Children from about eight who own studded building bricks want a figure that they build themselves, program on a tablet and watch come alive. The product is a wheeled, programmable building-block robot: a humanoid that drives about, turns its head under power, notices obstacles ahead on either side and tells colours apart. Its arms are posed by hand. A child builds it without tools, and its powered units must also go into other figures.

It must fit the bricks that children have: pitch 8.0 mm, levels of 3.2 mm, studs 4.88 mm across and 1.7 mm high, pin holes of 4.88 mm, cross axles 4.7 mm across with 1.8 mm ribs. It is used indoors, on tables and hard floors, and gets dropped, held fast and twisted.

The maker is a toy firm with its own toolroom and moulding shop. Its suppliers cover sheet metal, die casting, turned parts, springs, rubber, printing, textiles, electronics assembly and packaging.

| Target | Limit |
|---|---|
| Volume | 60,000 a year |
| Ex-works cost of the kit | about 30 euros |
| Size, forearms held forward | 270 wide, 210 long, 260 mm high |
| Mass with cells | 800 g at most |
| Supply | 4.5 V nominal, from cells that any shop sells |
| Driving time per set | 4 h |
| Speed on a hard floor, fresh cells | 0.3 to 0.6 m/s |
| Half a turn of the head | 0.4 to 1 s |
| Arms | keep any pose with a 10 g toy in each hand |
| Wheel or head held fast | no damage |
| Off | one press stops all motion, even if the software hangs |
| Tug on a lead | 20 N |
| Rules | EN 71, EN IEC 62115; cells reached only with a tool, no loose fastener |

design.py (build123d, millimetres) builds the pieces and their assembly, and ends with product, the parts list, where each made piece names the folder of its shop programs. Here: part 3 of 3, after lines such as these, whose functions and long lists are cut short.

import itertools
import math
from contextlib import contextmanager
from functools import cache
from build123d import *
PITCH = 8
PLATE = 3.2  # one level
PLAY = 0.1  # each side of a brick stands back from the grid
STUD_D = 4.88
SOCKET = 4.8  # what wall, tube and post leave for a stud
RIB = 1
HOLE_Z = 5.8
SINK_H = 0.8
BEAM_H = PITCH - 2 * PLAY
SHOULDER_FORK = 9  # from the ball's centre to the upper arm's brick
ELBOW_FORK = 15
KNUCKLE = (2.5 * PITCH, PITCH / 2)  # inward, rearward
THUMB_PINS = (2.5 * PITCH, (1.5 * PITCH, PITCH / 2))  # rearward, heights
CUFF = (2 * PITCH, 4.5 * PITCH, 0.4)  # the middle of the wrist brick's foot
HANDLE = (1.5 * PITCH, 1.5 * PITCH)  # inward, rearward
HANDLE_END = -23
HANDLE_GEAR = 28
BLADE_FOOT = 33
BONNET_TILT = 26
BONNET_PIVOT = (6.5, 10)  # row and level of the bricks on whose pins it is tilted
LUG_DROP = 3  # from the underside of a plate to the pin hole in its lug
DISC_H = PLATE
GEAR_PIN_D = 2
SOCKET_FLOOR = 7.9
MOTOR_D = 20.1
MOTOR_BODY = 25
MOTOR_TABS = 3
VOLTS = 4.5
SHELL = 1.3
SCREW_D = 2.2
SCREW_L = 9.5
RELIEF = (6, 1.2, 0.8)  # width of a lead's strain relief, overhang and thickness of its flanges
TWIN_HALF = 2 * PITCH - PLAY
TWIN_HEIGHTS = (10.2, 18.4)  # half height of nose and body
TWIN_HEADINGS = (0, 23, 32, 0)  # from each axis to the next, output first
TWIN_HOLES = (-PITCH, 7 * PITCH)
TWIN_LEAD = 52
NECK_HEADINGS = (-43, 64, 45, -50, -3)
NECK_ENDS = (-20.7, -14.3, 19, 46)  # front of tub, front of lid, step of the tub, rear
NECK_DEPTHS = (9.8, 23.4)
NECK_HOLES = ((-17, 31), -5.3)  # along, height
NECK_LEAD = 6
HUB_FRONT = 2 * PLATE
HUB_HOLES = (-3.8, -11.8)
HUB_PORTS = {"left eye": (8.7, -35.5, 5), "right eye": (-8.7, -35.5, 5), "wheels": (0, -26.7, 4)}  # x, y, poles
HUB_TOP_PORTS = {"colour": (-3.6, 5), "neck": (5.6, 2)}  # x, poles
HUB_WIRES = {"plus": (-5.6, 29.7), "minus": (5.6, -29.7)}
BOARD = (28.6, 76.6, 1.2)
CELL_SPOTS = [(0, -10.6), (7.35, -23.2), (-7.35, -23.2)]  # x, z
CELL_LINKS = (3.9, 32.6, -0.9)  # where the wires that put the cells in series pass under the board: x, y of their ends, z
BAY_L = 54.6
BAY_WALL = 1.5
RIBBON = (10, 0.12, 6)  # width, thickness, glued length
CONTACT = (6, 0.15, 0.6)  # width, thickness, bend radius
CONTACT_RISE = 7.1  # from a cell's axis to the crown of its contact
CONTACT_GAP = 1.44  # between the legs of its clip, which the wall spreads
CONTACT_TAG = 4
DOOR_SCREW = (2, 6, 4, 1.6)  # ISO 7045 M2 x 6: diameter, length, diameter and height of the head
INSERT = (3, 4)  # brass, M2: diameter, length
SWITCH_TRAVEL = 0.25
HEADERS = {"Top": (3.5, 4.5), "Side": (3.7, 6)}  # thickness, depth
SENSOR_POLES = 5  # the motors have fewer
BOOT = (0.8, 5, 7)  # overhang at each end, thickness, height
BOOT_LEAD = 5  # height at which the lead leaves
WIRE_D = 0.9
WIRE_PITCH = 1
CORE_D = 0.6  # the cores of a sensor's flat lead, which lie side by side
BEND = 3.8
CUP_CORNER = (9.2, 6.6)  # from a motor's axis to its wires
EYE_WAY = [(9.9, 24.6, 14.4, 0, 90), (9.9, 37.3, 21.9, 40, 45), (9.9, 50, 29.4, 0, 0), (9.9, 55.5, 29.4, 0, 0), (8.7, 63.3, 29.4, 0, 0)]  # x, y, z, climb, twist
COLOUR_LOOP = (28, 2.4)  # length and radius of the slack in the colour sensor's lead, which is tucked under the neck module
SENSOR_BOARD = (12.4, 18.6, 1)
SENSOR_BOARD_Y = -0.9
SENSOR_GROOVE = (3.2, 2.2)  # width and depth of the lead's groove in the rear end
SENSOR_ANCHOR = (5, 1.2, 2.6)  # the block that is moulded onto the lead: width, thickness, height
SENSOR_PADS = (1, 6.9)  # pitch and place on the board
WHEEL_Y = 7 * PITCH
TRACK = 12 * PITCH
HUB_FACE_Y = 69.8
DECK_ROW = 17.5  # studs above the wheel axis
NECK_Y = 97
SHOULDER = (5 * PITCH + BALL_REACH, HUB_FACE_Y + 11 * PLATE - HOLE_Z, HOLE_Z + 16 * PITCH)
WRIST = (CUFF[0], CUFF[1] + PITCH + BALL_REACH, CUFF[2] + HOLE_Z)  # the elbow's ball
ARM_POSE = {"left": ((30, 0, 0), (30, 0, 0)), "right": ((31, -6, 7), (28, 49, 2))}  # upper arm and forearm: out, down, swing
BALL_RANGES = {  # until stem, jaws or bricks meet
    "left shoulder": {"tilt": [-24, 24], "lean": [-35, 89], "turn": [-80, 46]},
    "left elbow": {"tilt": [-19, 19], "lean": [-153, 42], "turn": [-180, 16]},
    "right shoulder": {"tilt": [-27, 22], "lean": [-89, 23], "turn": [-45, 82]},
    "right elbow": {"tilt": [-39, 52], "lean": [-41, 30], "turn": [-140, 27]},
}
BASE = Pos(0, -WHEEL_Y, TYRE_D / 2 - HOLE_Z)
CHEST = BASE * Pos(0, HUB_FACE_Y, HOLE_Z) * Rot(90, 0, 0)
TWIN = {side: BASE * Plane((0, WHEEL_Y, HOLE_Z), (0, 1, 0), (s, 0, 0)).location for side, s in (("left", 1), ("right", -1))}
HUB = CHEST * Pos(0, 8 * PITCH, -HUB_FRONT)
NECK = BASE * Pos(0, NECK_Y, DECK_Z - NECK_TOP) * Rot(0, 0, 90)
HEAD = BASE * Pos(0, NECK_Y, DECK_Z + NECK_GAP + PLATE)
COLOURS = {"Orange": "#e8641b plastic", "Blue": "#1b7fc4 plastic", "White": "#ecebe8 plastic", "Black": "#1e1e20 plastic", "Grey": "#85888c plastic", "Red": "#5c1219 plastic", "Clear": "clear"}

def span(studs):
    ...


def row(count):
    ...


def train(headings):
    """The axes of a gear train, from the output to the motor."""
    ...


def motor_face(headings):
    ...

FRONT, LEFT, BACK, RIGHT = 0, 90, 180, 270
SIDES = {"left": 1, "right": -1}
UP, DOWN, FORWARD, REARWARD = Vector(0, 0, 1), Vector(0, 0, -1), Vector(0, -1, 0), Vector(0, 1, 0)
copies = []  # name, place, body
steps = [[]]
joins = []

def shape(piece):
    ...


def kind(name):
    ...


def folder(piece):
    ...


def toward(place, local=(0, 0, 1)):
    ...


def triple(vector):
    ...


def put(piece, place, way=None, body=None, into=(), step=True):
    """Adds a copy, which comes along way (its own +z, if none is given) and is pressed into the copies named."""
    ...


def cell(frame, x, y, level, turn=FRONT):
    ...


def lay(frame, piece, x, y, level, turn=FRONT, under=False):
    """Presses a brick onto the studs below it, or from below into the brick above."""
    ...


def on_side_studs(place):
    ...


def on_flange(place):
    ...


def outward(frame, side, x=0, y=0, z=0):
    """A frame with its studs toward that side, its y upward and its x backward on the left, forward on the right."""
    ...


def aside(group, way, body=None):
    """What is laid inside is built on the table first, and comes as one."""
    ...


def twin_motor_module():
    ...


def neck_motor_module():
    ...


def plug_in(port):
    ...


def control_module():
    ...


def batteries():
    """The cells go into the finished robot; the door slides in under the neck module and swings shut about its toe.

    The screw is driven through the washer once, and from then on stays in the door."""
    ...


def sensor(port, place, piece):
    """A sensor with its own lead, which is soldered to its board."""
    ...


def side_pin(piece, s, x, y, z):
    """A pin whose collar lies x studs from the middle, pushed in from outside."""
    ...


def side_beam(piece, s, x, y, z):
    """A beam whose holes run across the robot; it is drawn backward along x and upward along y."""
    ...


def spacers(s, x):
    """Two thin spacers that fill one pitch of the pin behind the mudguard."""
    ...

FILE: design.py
def chassis_side(side, s):
    x = 2.5 * s
    with aside(f"{side} chassis side", Vector(s, 0, 0)):
        lay(BASE, "Blue holed brick 1x8", x, 4, 0)
        lay(BASE, "Blue brick 1x2", x, 1, 3)
        lay(BASE, "Blue brick 1x6", x, 5, 3)
        bracket = lay(BASE, "Blue bracket 2x1", x, 1, 6, RIGHT * s)
        lay(BASE, "Blue plate 1x2", x, 3, 6)
        lay(BASE, "Blue plate 1x2", x, 3, 7)
        lay(BASE, "Blue curved slope 1x4", x, 2, 7)
        lay(BASE, "Blue brick 1x4", x, 6, 6)
        lay(BASE, "Blue plate 1x4", x, 6, 9)
        lay(BASE, "Blue plate 1x1", x, 5.5, 10)
        lay(BASE, "Blue holed brick 1x8", x, 10, 10)
        lay(BASE, "Blue tile 1x6", x, 9, 13)
        lay(BASE, "Blue tile 1x1", x, 12.5, 13)
        sensor(f"{side} eye", cell(on_flange(bracket), -0.5 * s, 0, 0, LEFT * s), "Infrared board")  # its window looks ahead
        with aside(f"{side} tail side", DOWN):
            lay(BASE, "Blue holed brick 1x6", x, 16, 0)
            lay(BASE, "Blue plate 2x6", 5 * s, 14, 3, LEFT)
            lay(BASE, "Blue plate 1x2", x, 16, 3)
            lay(BASE, "Blue brick 1x4", x, 15, 4)
            lay(BASE, "Blue brick 1x2", x, 14, 7)
            for level in (7, 8):
                lay(BASE, "Blue plate 1x2", x, 16, level)


def wheel(side, s):
    for piece, y, z in (("Blue pin", 4, 0), ("Black pin", 7, 4), ("Blue long pin", 13, 4)):
        side_pin(piece, s, 3, y, z)
    side_beam("White bent beam", s, 3.5, 4, 0)
    spacers(s, 3.5)
    name, along = f"{side} wheel", lambda x: TWIN[side] * Pos(0, 0, x)
    axle = put("Black axle 6", along(4 * PITCH), body=name, into=[outputs[name]])
    put("Grey bush", along(3.5 * PITCH), body=name, into=[axle])
    with aside(name, Vector(s, 0, 0), name):
        rim = put("Rim", along(TRACK / 2), into=[axle])
        tyres.append([name, put("Tyre", along(TRACK / 2), into=[rim])])  # stretched over the rim's lip rather than pressed


def wheel_arch(side, s):
    for piece, y in (("Black long pin", 8), ("Blue long pin", 12)):
        side_pin(piece, s, 4, y, 4)
    for x in (4.5, 5.5):
        side_beam("Orange beam 1x6", s, x, 8, 4)
    side_pin("Black pin", s, 6, 13, 4)
    spacers(s, 6.5)
    for y in (9, 10):
        side_pin("Blue pin", s, 6, y, 4)
    put(f"Orange mudguard {side}", BASE * Pos(6 * PITCH * s, 10 * PITCH, HOLE_Z + 4 * PITCH), Vector(s, 0, 0))


def side_pod(side, s):
    inner, outer = 8.5 * s, 9.5 * s
    lay(BASE, "Grey brick 2x2", 7 * s, 14, 0, under=True)
    lay(BASE, "White plate 2x8", 6 * s, 14, -1, LEFT, under=True)
    with aside(f"{side} pod", UP):
        lay(BASE, "White plate 1x10", inner, 10, 0)
        studded = lay(BASE, "White side-stud brick 4x1", inner, 7, 1, LEFT * s)
        lay(BASE, "Blue brick 1x6", inner, 12, 1)
        lay(BASE, "White curved slope 1x6", inner, 6, 4)
        lay(BASE, "White inverted slope 1x2", inner, 4, 1, under=True)
        lay(on_side_studs(studded), "Blue plate 1x2", s, 0, 0, LEFT)
        lay(on_side_studs(studded), "Blue curved slope 1x4", 0, 0, 0, RIGHT * s)
    lay(BASE, "Blue holed brick 1x6", outer, 12, 0)
    lay(BASE, "Blue plate 1x6", outer, 12, 3)
    lay(BASE, "White curved slope 1x6", outer, 11, 4)
    lay(BASE, "White brick 1x2", 8 * s, 13.5, 4, LEFT)
    lay(BASE, "White slope 1x3", 8.5 * s, 13.5, 7, LEFT * s)


def bonnet():
    """Two thin bows on lug plates, which are tilted forward on friction pins."""
    y, level = BONNET_PIVOT
    pivot = cell(BASE, 0, y, level) * Pos(0, 0, HOLE_Z)
    tilted = pivot * Rot(BONNET_TILT, 0, 0) * Pos(0, -PITCH / 2, LUG_DROP)
    with aside("bonnet", UP):
        lay(BASE, "Grey plate 1x2", 0, y, level - 1, LEFT)
        for s in SIDES.values():
            lay(BASE, "Grey holed brick 1x1", 0.5 * s, y, level)
            put("Black pin", outward(pivot, s, PITCH))
            put("White lug plate 1x2", cell(tilted, 1.5 * s, 0, 0), Vector(s, 0, 0))
        for along in (-0.5, 0.5):
            lay(tilted, "Blue arch bow 1x4", 0, along, 1, LEFT)


def base():
    twin_motor_module()
    for s, y in itertools.product(SIDES.values(), TWIN_HOLES):
        side_pin("Black pin", s, 2, (WHEEL_Y + y) / PITCH, 0)
    chassis_side("left", 1)
    with aside("control module", Vector(-1, 0, 0)):
        control_module()
        for s, y in itertools.product(SIDES.values(), (10, 11)):
            side_pin("Blue long pin", s, 2, y, 4)
    chassis_side("right", -1)
    lay(BASE, "Grey holed brick 1x4", 0, 7.5, 5, LEFT)
    lay(BASE, "Grey plate 2x2", 0, 7, 8)  # the leads of the infrared sensors lie on both sides of this stack
    for port in HUB_PORTS:
        plug_in(port)
    for level in (0, 1):
        lay(CHEST, "White plate 1x2", 1.5, 5, level)
        lay(CHEST, "Grey plate 1x2", -1, 5.5, level, LEFT)
    lay(BASE, "Blue plate 1x6", 0, 4.5, 10, LEFT)
    bonnet()
    lay(BASE, "Blue plate 1x6", 0, 16.5, 9, LEFT)
    lay(BASE, "Blue bow 1x4", 0, 16.5, 10, LEFT)
    for piece, level in (("Blue plate 2x6", -1), ("Blue brick 2x6", -4), ("Blue plate 2x6", -5), ("Blue plate 2x2", -6), ("White slider 2x2", -6)):
        lay(BASE, piece, 0, 18, level, LEFT, under=True)
    for piece, level in (("Blue plate 2x6", -1), ("Blue brick 2x6", -4), ("Blue plate 2x2", -5), ("White slider 2x2", -5)):  # the nose's dome hangs one level clear of the floor
        lay(BASE, piece, 0, 1, level, LEFT, under=True)
    for side, s in SIDES.items():
        lay(BASE, "Blue smooth slope 1x2", 2.5 * s, 5, 11)
        wheel(side, s)
        side_pod(side, s)
        wheel_arch(side, s)


def flank(side, s):
    """One side of the chest, with its half of the shoulder deck; all its studs face forward."""
    x, top = 2.5 * s, DECK_ROW
    with aside(f"{side} flank", Vector(s, 0, 0)):
        for level in (-15, -14):
            lay(CHEST, "Orange plate 1x4", x, top - 1.5, level)
        lay(CHEST, "Orange brick 1x1", x, top - 3, -13)
        for level in (-13, -12):
            lay(CHEST, "Black plate 2x3", 3.5 * s, top - 1.5, level, LEFT)
        for column in (x, 3.5 * s):
            lay(CHEST, "Black brick 1x2", column, top - 1.5, -11)
        shoulders[side] = put("Black axle brick 1x2", cell(CHEST, 4.5 * s, top - 1.5, -11))  # locked between the plates before and behind it
        lay(CHEST, "Black plate 2x3", 3.5 * s, top - 1.5, -8, LEFT)
        lay(CHEST, "Orange brick 1x2", 3 * s, top, -13, LEFT)
        lay(CHEST, "Orange round-corner plate 3x3", 4.5 * s, top - 1, -14, 45 * s - 45, under=True)
        lay(CHEST, "Orange plate 1x3", 4.5 * s, top, -15, LEFT, under=True)
        lay(CHEST, "Orange holed brick 1x2", 5 * s, top, -13, LEFT)
        lay(CHEST, "Orange holed brick 1x6", x, 12, -10)
        lay(CHEST, "Orange plate 1x8", x, 13, -7)
        lay(CHEST, "Orange plate 1x8", x, 12, -6)
        lay(CHEST, "Orange holed brick 1x8", x, 12, -5)
        lay(CHEST, "Orange holed brick 1x4", 4 * s, top, -10, LEFT)
        lay(CHEST, "Orange brick 1x2", 3 * s, top, -7, LEFT)
        lay(CHEST, "Orange holed brick 1x2", 5 * s, top, -7, LEFT)
        lay(CHEST, "Orange holed brick 1x4", 4 * s, top, -4, LEFT)
        lay(CHEST, "White plate 1x6", x, 13, -2)
        lay(CHEST, "Orange curved slope 1x4", x, 10, -2)
        lay(CHEST, "White plate 1x2", x, 13, -1)
        lay(CHEST, "Orange plate 1x4", x, top - 1.5, -1)
        lay(CHEST, "Orange round-corner plate 3x3", 4.5 * s, top - 1, -1, 45 * s - 45)
        for level in (0, 1):
            lay(CHEST, "White plate 1x2", x, 13, level)
        lay(CHEST, "Orange smooth slope 1x2", x, 13, 2)
        lay(CHEST, "White holed brick 1x2", x, 15, 0)
        lay(CHEST, "Orange plate 1x1", x, top - 1, 0)

def torso():
    for s in SIDES.values():
        side_pin("Blue pin", s, 2, 10, 9)
        side_pin("Black long pin", s, 2, 10, 12)
    flank("left", 1)
    with aside("low-speed motor module", Vector(-1, 0, 0)):
        neck_motor_module()
        for s, along in itertools.product(SIDES.values(), NECK_HOLES[0]):
            side_pin("Black pin", s, 2, (NECK_Y + along) / PITCH, 15)
    flank("right", -1)
    for port in HUB_TOP_PORTS:
        plug_in(port)
    for side, s in SIDES.items():
        side_beam("White beam 1x4", s, 2.5, 16, 12)
        for y, z in ((8, 15), (12, 12), (16, 12)):
            side_pin("Black pin", s, 3, y, z)
        with aside(f"{side} rib", Vector(s, 0, 0)):
            put("Orange bent beam", BASE * Plane((3.5 * s * PITCH, 8 * PITCH, HOLE_Z + 16 * PITCH), (0, 1, 0), (-1, 0, 0)).location)
            put("Black pin", outward(BASE, s, 3 * PITCH, 14 * PITCH, HOLE_Z + 12 * PITCH), Vector(-s, 0, 0))
        lay(CHEST, "Orange corner tile 2x2", 5 * s, DECK_ROW - 1.5, 0, 45 * s - 45)
        lay(CHEST, "Orange corner tile 1x1", 4.5 * s, DECK_ROW - 1, 0, 45 * s - 45)

    for level in (0, 1):
        lay(CHEST, "White plate 4x4", 0, 8, level)
        lay(CHEST, "Grey plate 2x4", 0, 11, level, LEFT)
        lay(CHEST, "Grey plate 1x2", 0, 12.5, level, LEFT)
        for s in SIDES.values():
            lay(CHEST, "Clear round plate 1x1", 1.5 * s, 12.5, level)
    for y in row(4):
        lay(CHEST, "White bow 1x4", 0, 8 + y / PITCH, 2, LEFT)
    lay(CHEST, "Blue plate 2x2", 0, 12, 2)
    with aside("collar", FORWARD):
        lay(CHEST, "Orange brick 1x4", 0, DECK_ROW, -4, LEFT)
        lay(CHEST, "Orange plate 1x4", 0, DECK_ROW, -1, LEFT)
        lay(CHEST, "Orange plate 1x12", 0, DECK_ROW, 0, LEFT)
        for s in SIDES.values():
            lay(CHEST, "Orange cheese slope 2x1", s, DECK_ROW, 1, BACK)
    with aside("breastplate", FORWARD):
        seat = lay(CHEST, "Grey side-stud brick 4x1", 0, 13.5, 0, BACK)
        for s in SIDES.values():
            lay(CHEST, "Blue curved slope 1x3", 0.5 * s, 12.5, 3)
            lay(CHEST, "Blue cheese slope 1x1", 1.5 * s, 13.5, 3, LEFT * s)
        eye = on_side_studs(seat)
        sensor("colour", cell(eye, 0, 0, 0, BACK), "Colour board")
        for level in (3, 4):
            lay(eye, "White plate 2x2", 0, 0.5, level)
        lay(eye, "White plate 1x4", 0, 1, 5, LEFT)
        for s in SIDES.values():
            lay(eye, "White cheese slope 2x1", s, 1, 6, BACK)
    for s in SIDES.values():
        lay(CHEST, "Orange slope 1x3", 4.5 * s, DECK_ROW, 1, LEFT * s)
        lay(CHEST, "Orange smooth slope 1x2", 2.5 * s, DECK_ROW - 0.5, 1, BACK)
        for y in (14.5, 15.5):
            lay(CHEST, "Blue smooth slope 1x2", 2 * s, y, 3, LEFT * s)


def head():
    axle = put("Black axle 2", NECK * Pos(0, 0, SOCKET_FLOOR + PLAY + PITCH), body="head", into=[outputs["neck"]])
    with aside("head", UP, "head"):
        put("Black neck disc", HEAD * Pos(0, 0, -PLATE - DISC_H), into=[axle])
        for s in SIDES.values():  # a ring of plates round the axle's end
            lay(HEAD, "Orange plate 2x6", 0, 2 * s, -1, LEFT)
            lay(HEAD, "Orange plate 2x2", 2 * s, 0, -1)
        for level in (0, 1):
            lay(HEAD, "Orange plate 4x6", 0, -1, level, LEFT)
            lay(HEAD, "Orange plate 2x6", 0, 2, level, LEFT)
        for level in (2, 3):
            lay(HEAD, "Black plate 1x2", 0, -2.5, level, LEFT)
        mouth = on_flange(lay(HEAD, "Black bracket 2x1", 0, -2.5, 4))
        for s in SIDES.values():
            lay(HEAD, "Orange side-stud brick 2x1", 2 * s, -2.5, 2)
            lay(HEAD, "Orange side-stud brick 1x1", 2.5 * s, -1.5, 2, LEFT * s)
            lay(HEAD, "Orange side-stud brick 2x1", 2.5 * s, 0, 2, LEFT * s)
            lay(HEAD, "Orange brick 1x1", 2.5 * s, 1.5, 2)
        for x in (-2, 0, 2):
            lay(HEAD, "Orange side-stud brick 2x1", x, 2.5, 2, BACK)
        for level in (5, 6):
            lay(HEAD, "Orange plate 6x6", 0, 0, level)
        for x, (y, turn) in itertools.product((-2, 0, 2), ((-2.5, FRONT), (2.5, BACK))):
            lay(HEAD, "Orange side-stud brick 2x1", x, y, 7, turn)
        for s in SIDES.values():
            lay(HEAD, "Orange brick 1x4", 2.5 * s, 0, 7)
            for y in (-2, 0, 2):
                lay(HEAD, "White curved slope 2x2", 2 * s, y, 10, LEFT * s)
        lay(HEAD, "White plate 2x6", 0, 0, 10)
        for level in (11, 12):
            lay(HEAD, "White plate 2x3", 0, -1.5, level)
            lay(HEAD, "White plate 2x2", 0, 1, level)
        lay(HEAD, "White cheese slope 2x1", 0, 2.5, 11, BACK)
        for y, turn in ((-1, FRONT), (1, BACK)):
            lay(HEAD, "Blue crest slope 2x2", 0, y, 13, turn)
        nape = HEAD * Rot(0, 0, BACK) * Pos(0, -3 * PITCH) * Rot(90, 0, 0)
        for x, (y, turn) in itertools.product((-2, 0, 2), ((1, FRONT), (3, BACK))):
            lay(nape, "Orange tall curved slope 2x2", x, y, 0, turn)

        face = HEAD * Pos(0, -3 * PITCH) * Rot(90, 0, 0)
        lay(mouth, "Black tile 1x2", 0, 0.5, 0, LEFT)
        lay(mouth, "Black jumper plate 1x2", 0, -0.5, 0, LEFT)
        lay(mouth, "White cheese slope 1x1", 0, -0.5, 1, BACK)
        lay(face, "Orange plate 1x2", 0, 3.5, 0, LEFT)
        lay(face, "Orange brow crown", 0, 4, 1, BACK)
        for side, s in SIDES.items():
            lay(face, "Orange plate 2x2", 2 * s, 1, 0)
            lay(face, "Orange tile 1x1", 2.5 * s, 1.5, 1)
            lay(face, "Orange cheese slope 1x1", 2.5 * s, 0.5, 1, LEFT * s)
            for level in (1, 2):
                lay(face, "Orange plate 1x1", 1.5 * s, 0.5, level)
            lay(face, "Orange cheese slope 1x1", 1.5 * s, 0.5, 3, BACK)
            lay(face, "Orange curved slope 1x2", 1.5 * s, 4, 0, BACK)
            lay(face, f"Orange wedge slope {side}", 2.5 * s, 4, 0, BACK)
        with aside("visor", toward(face)):
            lay(face, "Red plate 1x6", 0, 2.5, 0, LEFT)
            for s in SIDES.values():
                lay(face, "Red facet tile 2x2", 2 * s, 2, 1, 45 * s - 45)

        for side, s in SIDES.items():
            cheek = outward(HEAD, s, 3 * PITCH)
            lay(cheek, "Orange round-corner plate 3x3", -2.5 * s, 2.5, 0, -135 * s - 45)
            with aside(f"{side} jaw", toward(cheek)):
                lay(cheek, "Orange plate 1x3", -2.5 * s, 0.5, 0, LEFT)
                lay(cheek, "Orange curved slope 2x2", -3 * s, 1, 1, RIGHT * s)
                lay(cheek, "Orange plate 1x2", -1.5 * s, 1, 1)
            lay(cheek, f"Orange wedge slope {side}", -3 * s, 2.5, 1, RIGHT * s)
            lay(cheek, "Orange plate 1x1", -1.5 * s, 2.5, 1)
            lay(cheek, "Orange tile 1x1", -1.5 * s, 2.5, 2)
            lay(cheek, "Orange round brick 2x2", 0, 2, 0)
            lay(cheek, "Blue bow 1x4", 0, 3.5, 3)


def ball_joint(name, on, moves, at, axis, ball, socket):
    """The ball snaps in between the jaws of the fork, whose pad brakes it."""
    jaws, pad = socket
    joins.append([jaws, ball, "snap"])
    joints.append({"name": name, "type": "ball", "on": on, "moves": moves, "at": triple(at), "axis": triple(axis), "range": BALL_RANGES[name], "holds_by": [pad, ball]})


def padded_fork(piece, place, brick):
    """Pushes a fork into its brick, and the friction pad into the fork."""
    way = toward(place, (0, -1, 0))
    jaws = put(piece, place, way, into=[brick])
    return jaws, put("Friction pad", place * Rot(-90, 0, 0), way, into=[jaws])


def arm_frames(s, pose):
    """Shoulder, upper arm, elbow and hand."""
    spread, raised = [Rot(0, -s * out, 0) * Rot(down, 0, 0) * Rot(0, 0, s * swing) for out, down, swing in pose]
    shoulder = BASE * Pos(s * SHOULDER[0], *SHOULDER[1:])
    elbow = shoulder * spread * Pos(0, 0, -SHOULDER_FORK - 2 * PITCH - ELBOW_FORK)
    return shoulder, shoulder * spread, elbow, Pos(elbow.position) * raised * Pos(s * WRIST[0], -WRIST[1], -WRIST[2])


def fist(side, s, hand):
    """Four beams under a plate, each with its finger; pins carry the wrist, two cross blocks and the thumb. Gives the wrist's ball and the blocks."""
    palm, inward, (pins_y, thumb_pins) = outward(hand, s), toward(hand, (-s, 0, 0)), THUMB_PINS
    at = lambda x, y, z: hand * Pos(-s * x, y, z)
    pointing = lambda way, x, y, z: outward(at(x, y, z), way * s)
    lay(palm, "White plate 4x4", 2 * s, 0, 0)
    for z in row(4):
        for y in (1.5 * PITCH, 3.5 * PITCH):
            put("Black half pin", pointing(1, 0, y, z), inward)
        put("Black beam 1x4", at(PITCH / 2, PITCH / 2, z) * Rot(0, 90, 0), inward)
    for z in row(4):
        put("Blue long pin" if z in thumb_pins else "Blue pin", pointing(-1, PITCH, pins_y, z))
    blocks = [put("Black cross block", at(*HANDLE, z), inward) for z in row(4)[::3]]
    with aside(f"{side} wrist", inward):
        cuff = at(*CUFF)
        brick = put(f"Black wrist brick {side}", cuff)
        ball = put("Black ball", at(*WRIST) * Rot(0, 90, 180), toward(hand, (0, 1, 0)), into=[brick])
        lay(cuff, "White angle tile 2x2", 0, 0, 3, 45 * s - 45)
        for level in (3, 4):
            lay(cuff, "White plate 1x1", 0.5 * s, -0.5, level)
    lay(cuff, f"White thumb guard {side}", 0.5 * s, -0.5, 5)
    put("Black thumb", pointing(1, KNUCKLE[0], pins_y, thumb_pins[0] + PITCH), inward)
    for z in row(4):
        root = put("Black axle pin", pointing(-1, PITCH, KNUCKLE[1], z))
        finger = put("Black finger", at(*KNUCKLE, z) * Rot(0, 90 - 90 * s, 0), inward, into=[root])
    tools.append({"on": finger, "at": triple(at(*KNUCKLE, 0).position), "payload_kg": 0})
    return ball, blocks


def arm(side, s):
    shoulder, upper, elbow, hand = arm_frames(s, ARM_POSE[side])
    ball = put("Black ball", shoulder * Rot(90, 0, 90 * s), Vector(s, 0, 0), into=[shoulders[side]])

    with aside(f"{side} upper arm", toward(upper, (0, 0, -1)), f"{side} upper arm"):
        armour = upper * Pos(0, HOLE_Z, -SHOULDER_FORK - PITCH) * Rot(90, 0, 0)
        lay(armour, "Orange plate 2x2", 0, 0, -1)
        lower, higher = [put("Black axle brick 1x2", cell(armour, 0, y / PITCH, 0, LEFT)) for y in row(2)]
        lay(armour, "Orange plate 1x2", -0.5 * s, 0, 3)
        bracket = lay(armour, "Orange bracket 2x1", 0.5 * s, 0, 3, LEFT * s)
        lay(armour, "Orange round tile 2x2", 0, 0, 4)
        lay(on_flange(bracket), "Orange round jumper 2x2", 0, 0, 0)
        top = padded_fork("Black shoulder fork", upper * Rot(0, 0, 90) * Rot(-90, 0, 0), higher)
        low = padded_fork("Black elbow fork", elbow * Rot(90, 0, 0), lower)
    ball_joint(f"{side} shoulder", "chassis", f"{side} upper arm", shoulder.position, Vector(s, 0, 0), ball, top)

    with aside(f"{side} forearm", toward(upper, (0, 0, -1)), f"{side} forearm"):
        palm = outward(hand, s)
        wrist, blocks = fist(side, s, hand)
        lay(palm, "Blue holed brick 1x4", 0.5 * s, 0, 1)
        lay(palm, "Blue brick 1x4", 1.5 * s, 0, 1)
        lay(palm, "Blue brick 2x4", 3 * s, 0, 1)
        for z in (-PITCH, PITCH):
            muzzle = hand * Pos(s * (PLATE + HOLE_Z), 0, z) * Rot(90, 0, 0)
            put("Black pin", muzzle)
            put("Black barrel", muzzle)
        if s > 0:
            shield(palm)
        else:
            for x in (1, 3):
                lay(palm, "White tile 2x4", x * s, 0, 4)
            blaster(hand * Pos(-s * HANDLE[0], HANDLE[1]), blocks)
    ball_joint(f"{side} elbow", f"{side} upper arm", f"{side} forearm", elbow.position, toward(upper, (-1, 0, 0)), wrist, low)


def shield(palm):
    with aside("shield", toward(palm)):
        lay(palm, "Blue tapered plate 6x2", 5, 0, 4, LEFT)
        for side, s in SIDES.items():
            lay(palm, "White brick 1x1", 4.5, 0.5 * s, 5)
            lay(palm, "Red curved slope 1x6", 1, 0.5 * s, 5, RIGHT)
            lay(palm, "White curved slope 1x2", 4, 1.5 * s, 5, LEFT)
            lay(palm, f"Blue wedge plate 3x8 {side}", 0, -1.5 * s, 4, RIGHT, under=True)
        for side, s in SIDES.items():
            lay(palm, f"White wedge slope {side}", 1, 1.5 * s, 5, RIGHT)
            lay(palm, "White plate 1x1", 2.5, 1.5 * s, 5)
            lay(palm, "White tile 1x1", 2.5, 1.5 * s, 6)


def blaster(grip, blocks):
    """An axe on a cross axle: a black blade of two wedge plates and two blue fins between white plates."""
    handle = put("Black axle 10", grip * Pos(0, 0, HANDLE_END + span(10) / 2), into=blocks)
    put("Black bush", grip * Pos(0, 0, HANDLE_GEAR - PITCH), into=[handle])
    put("Black bevel gear", grip * Pos(0, 0, HANDLE_GEAR), into=[handle])
    blade = outward(grip, -1, -HOLE_Z, -PITCH / 2, BLADE_FOOT)
    with aside("blaster", toward(grip)):
        lay(blade, "White cut-corner plate 6x3", 0, 3, -1, RIGHT)
        put("White axle brick 1x2", cell(blade, -0.5, 2.5, 0, LEFT), into=[handle])
        lay(blade, "White plate 1x6", 1, 3, 0)
        lay(blade, "Blue wedge plate 2x4", -1.5, 5, 0, RIGHT)
        for y, turn in ((3, FRONT), (7, RIGHT)):
            lay(blade, "Black wedge plate 4x4", 2.5, y, 1, turn)
        lay(blade, "Blue plate 1x1", 0, 4.5, 1)
        lay(blade, "White plate 1x6", 1, 3, 2)
        lay(blade, "Blue wedge plate 2x4", -1.5, 5, 2, RIGHT)
        lay(blade, "White cut-corner plate 6x3", 0, 3, 3, RIGHT)
        lay(blade, "Blue curved slope 2x2", 2.5, 5, 2, LEFT)
        lay(blade, "White slider 2x2", 2.5, 5, 1, under=True)


def lead(diameter, colour, *stations):
    """A wire through stations (frame, point, heading)."""
    through = [["chassis", triple((frame * Pos(point)).position), triple(toward(frame, way).normalized())] for frame, point, way in stations]
    return {"d": diameter, "finish": f"{colour} rubber", "through": through}


def at_plug(port, beside):
    """Where a wire enters the boot of a plug."""
    return ports[port][1], (beside, -BOOT[1] / 2, BOOT_LEAD), (0, 1, 0)


def battery_wires():
    """From the solder tags: two links under the board put the cells in series, and the two ends go to the board."""
    face, height = (BAY_L + BAY_WALL + CONTACT_GAP) / 2 + CONTACT[1], CONTACT[2] + CONTACT_TAG - WIRE_D / 2 - CONTACT_RISE
    (x, y, z), rail = CELL_LINKS, HUB_HOLES[1] - SOCKET
    tag = lambda k, end, way: (HUB, (CELL_SPOTS[k][0], end * face, CELL_SPOTS[k][1] + height), way)
    to_board = lambda pole: [(HUB, (*HUB_WIRES[pole], level), UP) for level in (rail, 0)]
    link = lambda s: [(HUB, (s * x, y, z - BEND), UP), (HUB, (s * x, y - BEND, z), FORWARD), (HUB, (s * x, BEND - y, z), FORWARD), (HUB, (s * x, -y, z - BEND), DOWN)]
    return [
        lead(WIRE_D, "red", tag(2, 1, (0, 1, 3)), *to_board("plus")),
        lead(WIRE_D, "black", tag(1, -1, (0, -1, 3)), *to_board("minus")),
        lead(WIRE_D, "yellow", tag(1, 1, (-1, 1, 2)), (HUB, (x, y - BEND / 2, rail), (0, 1, 6)), *link(1), tag(0, -1, (-1, 1, -2))),
        lead(WIRE_D, "yellow", tag(0, 1, (-3, 1, 1)), *link(-1), (HUB, (-x, -y, rail), DOWN), tag(2, -1, (-1, 1, -2))),
    ]


def wheel_wires():
    """Each runs from its terminal along a corner of the motor's cup, out through the frame's notch, under the control module and up its front."""
    (x, y), tabs = train(TWIN_HEADINGS)[-1], motor_face(TWIN_HEADINGS) - MOTOR_BODY - MOTOR_TABS + 1
    (u, v), top, wires = CUP_CORNER, TWIN_HEIGHTS[1], []
    for k, ((side, s), way) in enumerate(itertools.product(SIDES.items(), (1, -1))):
        own, twin, pole = TWIN[side], TWIN["left"], (1.5 - k) * WIRE_PITCH
        along, height = TWIN_LEAD - pole, s * (y + way * v)
        stations = [(own, (x + way * MOTOR_D / 3, y + way, tabs), (0, way, 0))]
        if way < 0:
            stations += [(own, (x + dx, y + dy, tabs), (1, 0, 0)) for dx, dy in ((-2, 1 - v), (u - BEND, -v))]
        stations += [(own, (x + u, y + way * v, z), (0, 0, 1)) for z in (tabs + BEND, SHELL - TWIN_HALF)]
        if height < top / 2:
            stations += [(twin, (along - 2, height + 6, -s * (PITCH + 1)), (0.1, 1, 0))]
        inside, outside = top - SHELL - RELIEF[2], top + RELIEF[2]
        stations += [(twin, (along, inside - BEND, -s * BEND), (0, 0, s))] + [(twin, (along, level, 0), (0, 1, 0)) for level in (inside, outside)]
        under, front = HOLE_Z + outside + BEND, HUB_FACE_Y + HUB_FRONT - BOARD[2] - HEADERS["Top"][1] - BOOT_LEAD
        stations += [(BASE, (pole, y_at, under), (0, -1, 0)) for y_at in (WHEEL_Y + along - BEND, front + BEND)]
        stations += [(BASE, (pole, front, under + BEND), (0, 0, 1))]
        wires.append(lead(WIRE_D, "grey", *stations, at_plug("wheels", pole)))
    return wires


def neck_wires():
    (x, _), tabs = train(NECK_HEADINGS)[-1], motor_face(NECK_HEADINGS) - MOTOR_BODY - MOTOR_TABS + 1
    riser, floor, wires = NECK_ENDS[2] + BEND, SHELL - NECK_DEPTHS[0], []
    inside, outside = floor + RELIEF[2], floor - SHELL - RELIEF[2]
    for way in (1, -1):
        y, pole = way * (CUP_CORNER[1] - 1), way * WIRE_PITCH / 2
        stations = [(NECK, (x + way * MOTOR_D / 3, way, tabs), (0, way, 0))]
        if way > 0:
            stations += [(NECK, (along, y, tabs), (-1, 0, 0)) for along in (x + 2, riser + BEND)]
        stations += [(NECK, (riser, y, z), (0, 0, 1)) for z in (tabs + BEND + (way < 0), floor)]
        stations += [(NECK, (along, across_at, inside + BEND), (-1, 0, 0)) for along, across_at in ((riser - BEND, y), (NECK_LEAD + BEND, pole))]
        stations += [(NECK, (NECK_LEAD, pole, level), (0, 0, -1)) for level in (inside, outside)] + [(NECK, (NECK_LEAD - BEND, pole, outside - BEND), (-1, 0, 0))]
        wires.append(lead(WIRE_D, "grey", *stations, at_plug("neck", pole)))
    return wires


def sensor_leads():
    """Flat leads, core by core, from the pads through the anchor to the poles of the same numbers; those of the infrared sensors lie in the open channels under the bonnet."""
    (pitch, pads), level, leads = SENSOR_PADS, PLATE + SENSOR_BOARD[2] + CORE_D / 2, []
    inside = span(3) / 2 - SENSOR_GROOVE[1] - SENSOR_ANCHOR[1]
    for (port, place), pole in itertools.product(sensors.items(), [spot / PITCH for spot in row(SENSOR_POLES)]):
        beside = pole * CORE_D
        stations = [(place, (pole * pitch, SENSOR_BOARD_Y + pads, level), (-pole * pitch / 3, 1, 0)), (place, (beside, inside, level), (0, 1, 0))]
        if port == "colour":
            (long, radius), (mouth, (x, y, z), _) = COLOUR_LOOP, at_plug(port, -beside)
            stations += [(place, (beside, span(3) / 2 + RIB + back, level - drop), (0, 1, 0)) for back, drop in ((0, 0), (PITCH, PLATE))]
            stations += [(mouth, (x, y - long, z + 2 * radius), (0, -1, 0)), (mouth, (x, y - long - radius, z + radius), (0, 0, -1)), (mouth, (x, y - long, z), (0, 1, 0))]
        else:
            s = SIDES[port.split()[0]]
            for x, y, z, climb, twist in EYE_WAY:
                heading = REARWARD.rotate(Axis.X, climb)
                stations += [(BASE, Vector(s * x, y, z) + Vector(-beside, 0, 0).rotate(Axis((0, 0, 0), heading), s * twist), heading)]
        leads.append(lead(CORE_D, "grey", *stations, at_plug(port, -beside)))
    return leads


@cache
def grips(piece):
    """Points just under the skin of a piece's studs and pins."""
    found, land = [], BEAM_H / 2 - 2 * SINK_H  # the shortest pin hole is a spacer's
    for face in shape(piece).faces():
        rims = [edge for edge in face.edges().filter_by(GeomType.CIRCLE) if abs(2 * edge.radius - STUD_D) < 0.09] if face.geom_type in (GeomType.CYLINDER, GeomType.CONE) else []
        if rims:
            centre, axis = rims[0].arc_center, rims[0].normal()
            first, last = [axis.dot(face.position_at(0.5, end) - centre) for end in (0, 1)]
            count, plane = math.ceil(abs(last - first) / land), Plane(centre, z_dir=axis)
            for spot in [face.position_at(0.5, (k + 0.5) / count) for k in range(count)]:
                middle = centre + axis * axis.dot(spot - centre)
                if face.normal_at(spot).dot(spot - middle) > 0:
                    radius = (spot - middle).length - 0.005
                    found += [tuple(middle + (plane.x_dir * math.cos(k * math.pi / 4) + plane.y_dir * math.sin(k * math.pi / 4)) * radius) for k in range(8)]
    return found


@cache
def extent(piece):
    box = shape(piece).bounding_box(optimal=False)
    return tuple(box.min), tuple(box.max)


@cache
def fills(piece, point):
    return all(low < v < high for low, high, v in zip(*extent(piece), point)) and shape(piece).is_inside(point)


def stud_joins():
    """Every pair of copies of which one's stud or pin is pressed into the other."""
    # A pin also snaps behind each hole, and a stud under a sensor bears on its cover as well as on its base
    frames = {name: (tuple(place.position), [tuple(toward(place, way)) for way in ((1, 0, 0), (0, 1, 0), (0, 0, 1))]) for name, place, _ in copies}
    to_model = lambda name, point: [start + sum(v * way[k] for v, way in zip(point, frames[name][1])) for k, start in enumerate(frames[name][0])]
    to_piece = lambda name, point: tuple(round(sum((v - start) * w for v, start, w in zip(point, frames[name][0], way)), 3) for way in frames[name][1])
    rooms = {name: [(min(v), max(v)) for v in zip(*(to_model(name, corner) for corner in itertools.product(*zip(*extent(kind(name))))))] for name in frames}
    found = []
    for male, _, body in copies:
        near = [name for name, _, own in copies if own == body and name != male and kind(name) != "Sensor cover" and all(a[0] < b[1] and b[0] < a[1] for a, b in zip(rooms[male], rooms[name]))]
        points = [to_model(male, point) for point in grips(kind(male))]
        found += [[male, name, "press"] for name in near if any(fills(kind(name), to_piece(name, point)) for point in points)]
    return found


def places(piece):
    return [place for name, place, _ in copies if kind(name) == piece]


def placed(piece):
    return [place * shape(piece) for place in places(piece)]


if __name__ == "__main__":
    joints, couples, drives, tools, tyres, motors, outputs, ports, sensors, shoulders = [], [], [], [], [], {}, {}, {}, {}, {}
    base()
    torso()
    head()
    for side, s in SIDES.items():
        arm(side, s)
    batteries()

    assembly = Compound(children=[
        *placed("White angle tile 2x2"),  # White angle tile 2x2
        *placed("Blue arch bow 1x4"),  # Blue arch bow 1x4
        *placed("Black axle 2"),  # Black axle 2
        *placed("Black axle 6"),  # Black axle 6
        *placed("Black axle 10"),  # Black axle 10
        *placed("Black axle brick 1x2"),  # Black axle brick 1x2
        *placed("White axle brick 1x2"),  # White axle brick 1x2
        *placed("Black axle pin"),  # Black axle pin
        *placed("Black ball"),  # Black ball
        *placed("Black barrel"),  # Black barrel
        *placed("Battery door"),  # Battery door
        *placed("Black beam 1x4"),  # Black beam 1x4
        *placed("White beam 1x4"),  # White beam 1x4
        *placed("Orange beam 1x6"),  # Orange beam 1x6
        *placed("Orange bent beam"),  # Orange bent beam
        *placed("White bent beam"),  # White bent beam
        *placed("Black bevel gear"),  # Black bevel gear
        *placed("Blue bow 1x4"),  # Blue bow 1x4
        *placed("White bow 1x4"),  # White bow 1x4
        *placed("Black bracket 2x1"),  # Black bracket 2x1
        *placed("Blue bracket 2x1"),  # Blue bracket 2x1
        *placed("Orange bracket 2x1"),  # Orange bracket 2x1
        *placed("Orange brick 1x1"),  # Orange brick 1x1
        *placed("White brick 1x1"),  # White brick 1x1
        *placed("Black brick 1x2"),  # Black brick 1x2
        *placed("Blue brick 1x2"),  # Blue brick 1x2
        *placed("Orange brick 1x2"),  # Orange brick 1x2
        *placed("White brick 1x2"),  # White brick 1x2
        *placed("Blue brick 1x4"),  # Blue brick 1x4
        *placed("Orange brick 1x4"),  # Orange brick 1x4
        *placed("Blue brick 1x6"),  # Blue brick 1x6
        *placed("Grey brick 2x2"),  # Grey brick 2x2
        *placed("Blue brick 2x4"),  # Blue brick 2x4
        *placed("Blue brick 2x6"),  # Blue brick 2x6
        *placed("Orange brow crown"),  # Orange brow crown
        *placed("Black bush"),  # Black bush
        *placed("Grey bush"),  # Grey bush
        *placed("Button"),  # Button
        *placed("Cell"),  # Cell
        *placed("Cell contact"),  # Cell contact
        *placed("Cell spring"),  # Cell spring
        *placed("Blue cheese slope 1x1"),  # Blue cheese slope 1x1
        *placed("Orange cheese slope 1x1"),  # Orange cheese slope 1x1
        *placed("White cheese slope 1x1"),  # White cheese slope 1x1
        *placed("Orange cheese slope 2x1"),  # Orange cheese slope 2x1
        *placed("White cheese slope 2x1"),  # White cheese slope 2x1
        *placed("Cluster gear"),  # Cluster gear
        *placed("Colour board"),  # Colour board
        *placed("Orange corner tile 1x1"),  # Orange corner tile 1x1
        *placed("Orange corner tile 2x2"),  # Orange corner tile 2x2
        *placed("Blue crest slope 2x2"),  # Blue crest slope 2x2
        *placed("Black cross block"),  # Black cross block
        *placed("Orange curved slope 1x2"),  # Orange curved slope 1x2
        *placed("White curved slope 1x2"),  # White curved slope 1x2
        *placed("Blue curved slope 1x3"),  # Blue curved slope 1x3
        *placed("Blue curved slope 1x4"),  # Blue curved slope 1x4
        *placed("Orange curved slope 1x4"),  # Orange curved slope 1x4
        *placed("Red curved slope 1x6"),  # Red curved slope 1x6
        *placed("White curved slope 1x6"),  # White curved slope 1x6
        *placed("Blue curved slope 2x2"),  # Blue curved slope 2x2
        *placed("Orange curved slope 2x2"),  # Orange curved slope 2x2
        *placed("White curved slope 2x2"),  # White curved slope 2x2
        *placed("White cut-corner plate 6x3"),  # White cut-corner plate 6x3
        *placed("Door insert"),  # Door insert
        *placed("Door screw"),  # Door screw
        *placed("Black elbow fork"),  # Black elbow fork
        *placed("Red facet tile 2x2"),  # Red facet tile 2x2
        *placed("Black finger"),  # Black finger
        *placed("Friction pad"),  # Friction pad
        *placed("Gear pin 8"),  # Gear pin 8
        *placed("Gear pin 10"),  # Gear pin 10
        *placed("Gear pin 14"),  # Gear pin 14
        *placed("Gear pin 16"),  # Gear pin 16
        *placed("Gear pin 26"),  # Gear pin 26
        *placed("Black half pin"),  # Black half pin
        *placed("Grey holed brick 1x1"),  # Grey holed brick 1x1
        *placed("Orange holed brick 1x2"),  # Orange holed brick 1x2
        *placed("White holed brick 1x2"),  # White holed brick 1x2
        *placed("Blue holed brick 1x4"),  # Blue holed brick 1x4
        *placed("Grey holed brick 1x4"),  # Grey holed brick 1x4
        *placed("Orange holed brick 1x4"),  # Orange holed brick 1x4
        *placed("Blue holed brick 1x6"),  # Blue holed brick 1x6
        *placed("Orange holed brick 1x6"),  # Orange holed brick 1x6
        *placed("Blue holed brick 1x8"),  # Blue holed brick 1x8
        *placed("Orange holed brick 1x8"),  # Orange holed brick 1x8
        *placed("Hub body"),  # Hub body
        *placed("Hub front"),  # Hub front
        *placed("Infrared board"),  # Infrared board
        *placed("White inverted slope 1x2"),  # White inverted slope 1x2
        *placed("Black jumper plate 1x2"),  # Black jumper plate 1x2
        *placed("Lead anchor"),  # Lead anchor
        *placed("Light guide"),  # Light guide
        *placed("Black long pin"),  # Black long pin
        *placed("Blue long pin"),  # Blue long pin
        *placed("White lug plate 1x2"),  # White lug plate 1x2
        *placed("Main board"),  # Main board
        *placed("Motor"),  # Motor
        *placed("Motor pinion"),  # Motor pinion
        *placed("Motor shaft"),  # Motor shaft
        *placed("Orange mudguard left"),  # Orange mudguard left
        *placed("Orange mudguard right"),  # Orange mudguard right
        *placed("Black neck disc"),  # Black neck disc
        *placed("Neck frame"),  # Neck frame
        *placed("Neck lid"),  # Neck lid
        *placed("Neck tub"),  # Neck tub
        *placed("Output gear"),  # Output gear
        *placed("Black pin"),  # Black pin
        *placed("Blue pin"),  # Blue pin
        *placed("Blue plate 1x1"),  # Blue plate 1x1
        *placed("Orange plate 1x1"),  # Orange plate 1x1
        *placed("White plate 1x1"),  # White plate 1x1
        *placed("Black plate 1x2"),  # Black plate 1x2
        *placed("Blue plate 1x2"),  # Blue plate 1x2
        *placed("Grey plate 1x2"),  # Grey plate 1x2
        *placed("Orange plate 1x2"),  # Orange plate 1x2
        *placed("White plate 1x2"),  # White plate 1x2
        *placed("Orange plate 1x3"),  # Orange plate 1x3
        *placed("Blue plate 1x4"),  # Blue plate 1x4
        *placed("Orange plate 1x4"),  # Orange plate 1x4
        *placed("White plate 1x4"),  # White plate 1x4
        *placed("Blue plate 1x6"),  # Blue plate 1x6
        *placed("Red plate 1x6"),  # Red plate 1x6
        *placed("White plate 1x6"),  # White plate 1x6
        *placed("Orange plate 1x8"),  # Orange plate 1x8
        *placed("White plate 1x10"),  # White plate 1x10
        *placed("Orange plate 1x12"),  # Orange plate 1x12
        *placed("Blue plate 2x2"),  # Blue plate 2x2
        *placed("Grey plate 2x2"),  # Grey plate 2x2
        *placed("Orange plate 2x2"),  # Orange plate 2x2
        *placed("White plate 2x2"),  # White plate 2x2
        *placed("Black plate 2x3"),  # Black plate 2x3
        *placed("White plate 2x3"),  # White plate 2x3
        *placed("Grey plate 2x4"),  # Grey plate 2x4
        *placed("Blue plate 2x6"),  # Blue plate 2x6
        *placed("Orange plate 2x6"),  # Orange plate 2x6
        *placed("White plate 2x6"),  # White plate 2x6
        *placed("White plate 2x8"),  # White plate 2x8
        *placed("White plate 4x4"),  # White plate 4x4
        *placed("Orange plate 4x6"),  # Orange plate 4x6
        *placed("Orange plate 6x6"),  # Orange plate 6x6
        *placed("Plug 2"),  # Plug 2
        *placed("Plug 4"),  # Plug 4
        *placed("Plug 5"),  # Plug 5
        *placed("Pull ribbon"),  # Pull ribbon
        *placed("Retaining washer"),  # Retaining washer
        *placed("Rim"),  # Rim
        *placed("Orange round brick 2x2"),  # Orange round brick 2x2
        *placed("Orange round-corner plate 3x3"),  # Orange round-corner plate 3x3
        *placed("Orange round jumper 2x2"),  # Orange round jumper 2x2
        *placed("Clear round plate 1x1"),  # Clear round plate 1x1
        *placed("Orange round tile 2x2"),  # Orange round tile 2x2
        *placed("Screw"),  # Screw
        *placed("Sensor base"),  # Sensor base
        *placed("Sensor cover"),  # Sensor cover
        *placed("Sensor lens"),  # Sensor lens
        *placed("Black shoulder fork"),  # Black shoulder fork
        *placed("Side header 2"),  # Side header 2
        *placed("Side header 5"),  # Side header 5
        *placed("Orange side-stud brick 1x1"),  # Orange side-stud brick 1x1
        *placed("Orange side-stud brick 2x1"),  # Orange side-stud brick 2x1
        *placed("Grey side-stud brick 4x1"),  # Grey side-stud brick 4x1
        *placed("White side-stud brick 4x1"),  # White side-stud brick 4x1
        *placed("White slider 2x2"),  # White slider 2x2
        *placed("Orange slope 1x3"),  # Orange slope 1x3
        *placed("White slope 1x3"),  # White slope 1x3
        *placed("Blue smooth slope 1x2"),  # Blue smooth slope 1x2
        *placed("Orange smooth slope 1x2"),  # Orange smooth slope 1x2
        *placed("White spacer"),  # White spacer
        *placed("Strain relief 2"),  # Strain relief 2
        *placed("Strain relief 4"),  # Strain relief 4
        *placed("Switch"),  # Switch
        *placed("Switch plunger"),  # Switch plunger
        *placed("Orange tall curved slope 2x2"),  # Orange tall curved slope 2x2
        *placed("Blue tapered plate 6x2"),  # Blue tapered plate 6x2
        *placed("Black thumb"),  # Black thumb
        *placed("White thumb guard left"),  # White thumb guard left
        *placed("White thumb guard right"),  # White thumb guard right
        *placed("Blue tile 1x1"),  # Blue tile 1x1
        *placed("Orange tile 1x1"),  # Orange tile 1x1
        *placed("White tile 1x1"),  # White tile 1x1
        *placed("Black tile 1x2"),  # Black tile 1x2
        *placed("Blue tile 1x6"),  # Blue tile 1x6
        *placed("White tile 2x4"),  # White tile 2x4
        *placed("Top header 4"),  # Top header 4
        *placed("Top header 5"),  # Top header 5
        *placed("Twin frame"),  # Twin frame
        *placed("Twin shell left"),  # Twin shell left
        *placed("Twin shell right"),  # Twin shell right
        *placed("Tyre"),  # Tyre
        *placed("Blue wedge plate 2x4"),  # Blue wedge plate 2x4
        *placed("Blue wedge plate 3x8 left"),  # Blue wedge plate 3x8 left
        *placed("Blue wedge plate 3x8 right"),  # Blue wedge plate 3x8 right
        *placed("Black wedge plate 4x4"),  # Black wedge plate 4x4
        *placed("Orange wedge slope left"),  # Orange wedge slope left
        *placed("White wedge slope left"),  # White wedge slope left
        *placed("Orange wedge slope right"),  # Orange wedge slope right
        *placed("White wedge slope right"),  # White wedge slope right
        *placed("Black wrist brick left"),  # Black wrist brick left
        *placed("Black wrist brick right"),  # Black wrist brick right
    ])

    motor_name = "small brushed DC motor 130, 6 V, 12500 rpm, suppressed by a ring varistor and a 10 nF capacitor from each brush to the can"
    switch_name = "tactile switch PTS645, 6 x 6 x 9.5, surface mount, 1.6 N"
    pieces = {
        "Motor": {"bought": motor_name, "material": "steel", "finish": "zinc steel", "grams": 16.6},
        "Motor shaft": {"bought": motor_name, "material": "steel", "finish": "steel", "grams": 0.27},
        "Switch": {"bought": switch_name, "material": "pa6", "finish": "black plastic", "grams": 0.25},
        "Switch plunger": {"bought": switch_name, "material": "pom", "finish": "grey plastic", "grams": 0.05},
        **{f"{entry} header {poles}": {"bought": f"JST ZH board header, {poles} poles, {entry.lower()} entry, through-hole, 1 A", "material": "pa6", "finish": COLOURS["White"], "grams": 0.15} for entry, poles in (("Top", 4), ("Top", 5), ("Side", 2), ("Side", 5))},
        **{f"Plug {poles}": {"bought": f"JST ZH cable plug with an angled boot, {poles} poles, 1 A", "material": "pa6", "finish": COLOURS["Grey"], "grams": grams} for poles, grams in ((2, 0.3), (4, 0.45), (5, 0.5))},
        "Lead anchor": {"bought": f"strain relief, moulded onto a flat lead of {SENSOR_POLES} cores", "material": "PVC", "finish": COLOURS["Grey"], "grams": 0.02},
        **{f"Strain relief {wires}": {"bought": f"strain relief, moulded onto a flat lead of {wires} wires", "material": "TPE", "finish": "grey rubber", "grams": 0.06} for wires in (2, 4)},
        "Screw": {"bought": f"TAPPING {SCREW_D}x{SCREW_L}"},
        "Door screw": {"bought": f"ISO7045 M{DOOR_SCREW[0]}x{DOOR_SCREW[1]}"},
        "Door insert": {"bought": f"INSERT M{DOOR_SCREW[0]}x{INSERT[1]}"},
        "Retaining washer": {"bought": f"nylon retaining washer for M{DOOR_SCREW[0]} screws", "material": "pa6", "finish": COLOURS["White"], "grams": 0.01},
        "Pull ribbon": {"bought": f"polyester ribbon, {RIBBON[0]} mm", "material": "fabric", "finish": "black fabric", "grams": 0.06},
        "Cell": {"bought": "CELL AA", "grams": 23},
        **{f"Gear pin {long}": {"bought": f"ISO2338 {GEAR_PIN_D}x{long}"} for long in (8, 10, 14, 16, 26)},
    }
    special = {
        "Tyre": ("rubber NR", "#202022 rubber"), "Rim": ("ABS", COLOURS["Grey"]), "Cell contact": ("spring steel", "nickel"), "Cell spring": ("spring steel", "nickel"), "Button": ("TPE", "#3a3a3d rubber"),
        "Friction pad": ("TPE", "#202022 rubber"),
        **dict.fromkeys(("Light guide", "Sensor lens"), ("PC", "clear")),
        **dict.fromkeys(("Motor pinion", "Cluster gear", "Output gear"), ("acetal (POM)", COLOURS["White"])),
        **dict.fromkeys(("Main board", "Infrared board", "Colour board"), ("FR4", "green plastic")),
        **dict.fromkeys(("Twin frame", "Twin shell left", "Twin shell right"), ("ABS", COLOURS["Grey"])),
        **dict.fromkeys(("Black shoulder fork", "Black elbow fork", "Black bevel gear"), ("acetal (POM)", COLOURS["Black"])),
        **dict.fromkeys(("Sensor base", "Sensor cover"), ("ABS", "#b4b6ba plastic")),
        **dict.fromkeys(("Hub body", "Hub front", "Battery door", "Neck lid", "Neck frame", "Neck tub"), ("ABS", "#d9d9d8 plastic")),
    }
    for piece in dict.fromkeys(kind(name) for name, *_ in copies):
        if piece not in pieces:
            colour, *words = piece.split()
            usual = "PC" if colour in ("Red", "Clear") else "acetal (POM)" if words[-1:] == ["pin"] or words[:1] == ["axle"] and len(words) == 2 else "ABS"
            material, finish = special.get(piece) or (usual, COLOURS[colour])
            pieces[piece] = {"folder": folder(piece) + ("_pc" if colour == "Red" else ""), "material": material, "finish": finish}
    pieces["Cell contact"]["flexible"] = True

    bodies = {"chassis": []}
    for name, _, body in copies:
        bodies.setdefault(body, []).append(name)
    steps[0][1] = {"put": steps[0][1]["put"]}

    # Supply rails, all on the main board in the control module:
    #   VBAT, 4.5 V from three AA cells, through a transistor against reversed cells and a resettable fuse that holds 1.5 A: the on/off latch MAX16054 (7 uA) and the regulator
    #   VMOT, VBAT behind the latch's transistor, which starts softly: three H-bridges DRV8837 (1.8 A), which a resistor keeps asleep until the controller wakes them
    #   +3V3, 0.6 A from an AP2112K: the nRF52832 radio module, which runs down to 1.7 V, the two chest lamps and the three sensors
    # Left and right wheel motor, 0.56 A stalled, each behind a resettable fuse that holds 0.25 A: U5 and U6, by four wires to the plug "wheels"; the controller ramps them, 2 m/s2 at most
    # Neck motor, 0.32 A stalled behind its resistor: U7, by two wires to the plug "neck"
    # Sensors: each by a flat lead of five cores to a port with the same poles (+3V3, output, three lamp lines); the controller pulses the lamps and takes off a dark reading
    # The button, whose switch is soldered to the main board, toggles the latch, which cuts VMOT whatever the controller does; the controller then flashes the lamps and lets +3V3 go. There are no brakes or encoders
    # The controller also reads the button, through a diode, and resets its settings after a press of 10 s
    # A flat lead is listed core by core
    cables = battery_wires() + wheel_wires() + neck_wires() + sensor_leads()
    product = {
        "name": "Apitor Robot X brick robot",
        "yearly": 60000,
        "pieces": pieces,
        "bodies": bodies,
        "joins": joins + stud_joins(),
        "joints": joints,
        "couples": couples,
        "drives": drives,
        # The hands carry blaster and shield, which are pieces of the forearms, and nothing else
        "tools": tools,
        "rolls": {"along": [0, -1, 0], "wheels": tyres},
        "cables": cables,
        "order": steps[0],
        "show": [
            {"move": {"button": SWITCH_TRAVEL}, "seconds": 0.2},
            {"light": True, "move": {"button": 0}, "seconds": 0.3},
            {"move": {"roll": 160, "neck": 55}, "seconds": 1.5},
            {"move": {"neck": -55, "right shoulder.turn": 35, "right elbow.turn": -15, "left shoulder.lean": 25, "left elbow.turn": -25}, "seconds": 1.5},
            {"move": {"roll": 40, "neck": 0, "left shoulder.turn": -30}, "seconds": 1.3},
            {"move": {"roll": 0, "right shoulder.turn": 0, "right elbow.turn": 0, "left shoulder.lean": 0, "left shoulder.turn": 0, "left elbow.turn": 0}, "seconds": 1.2},
        ],
        "spec": {"grams": 657, "volts": VOLTS},
    }
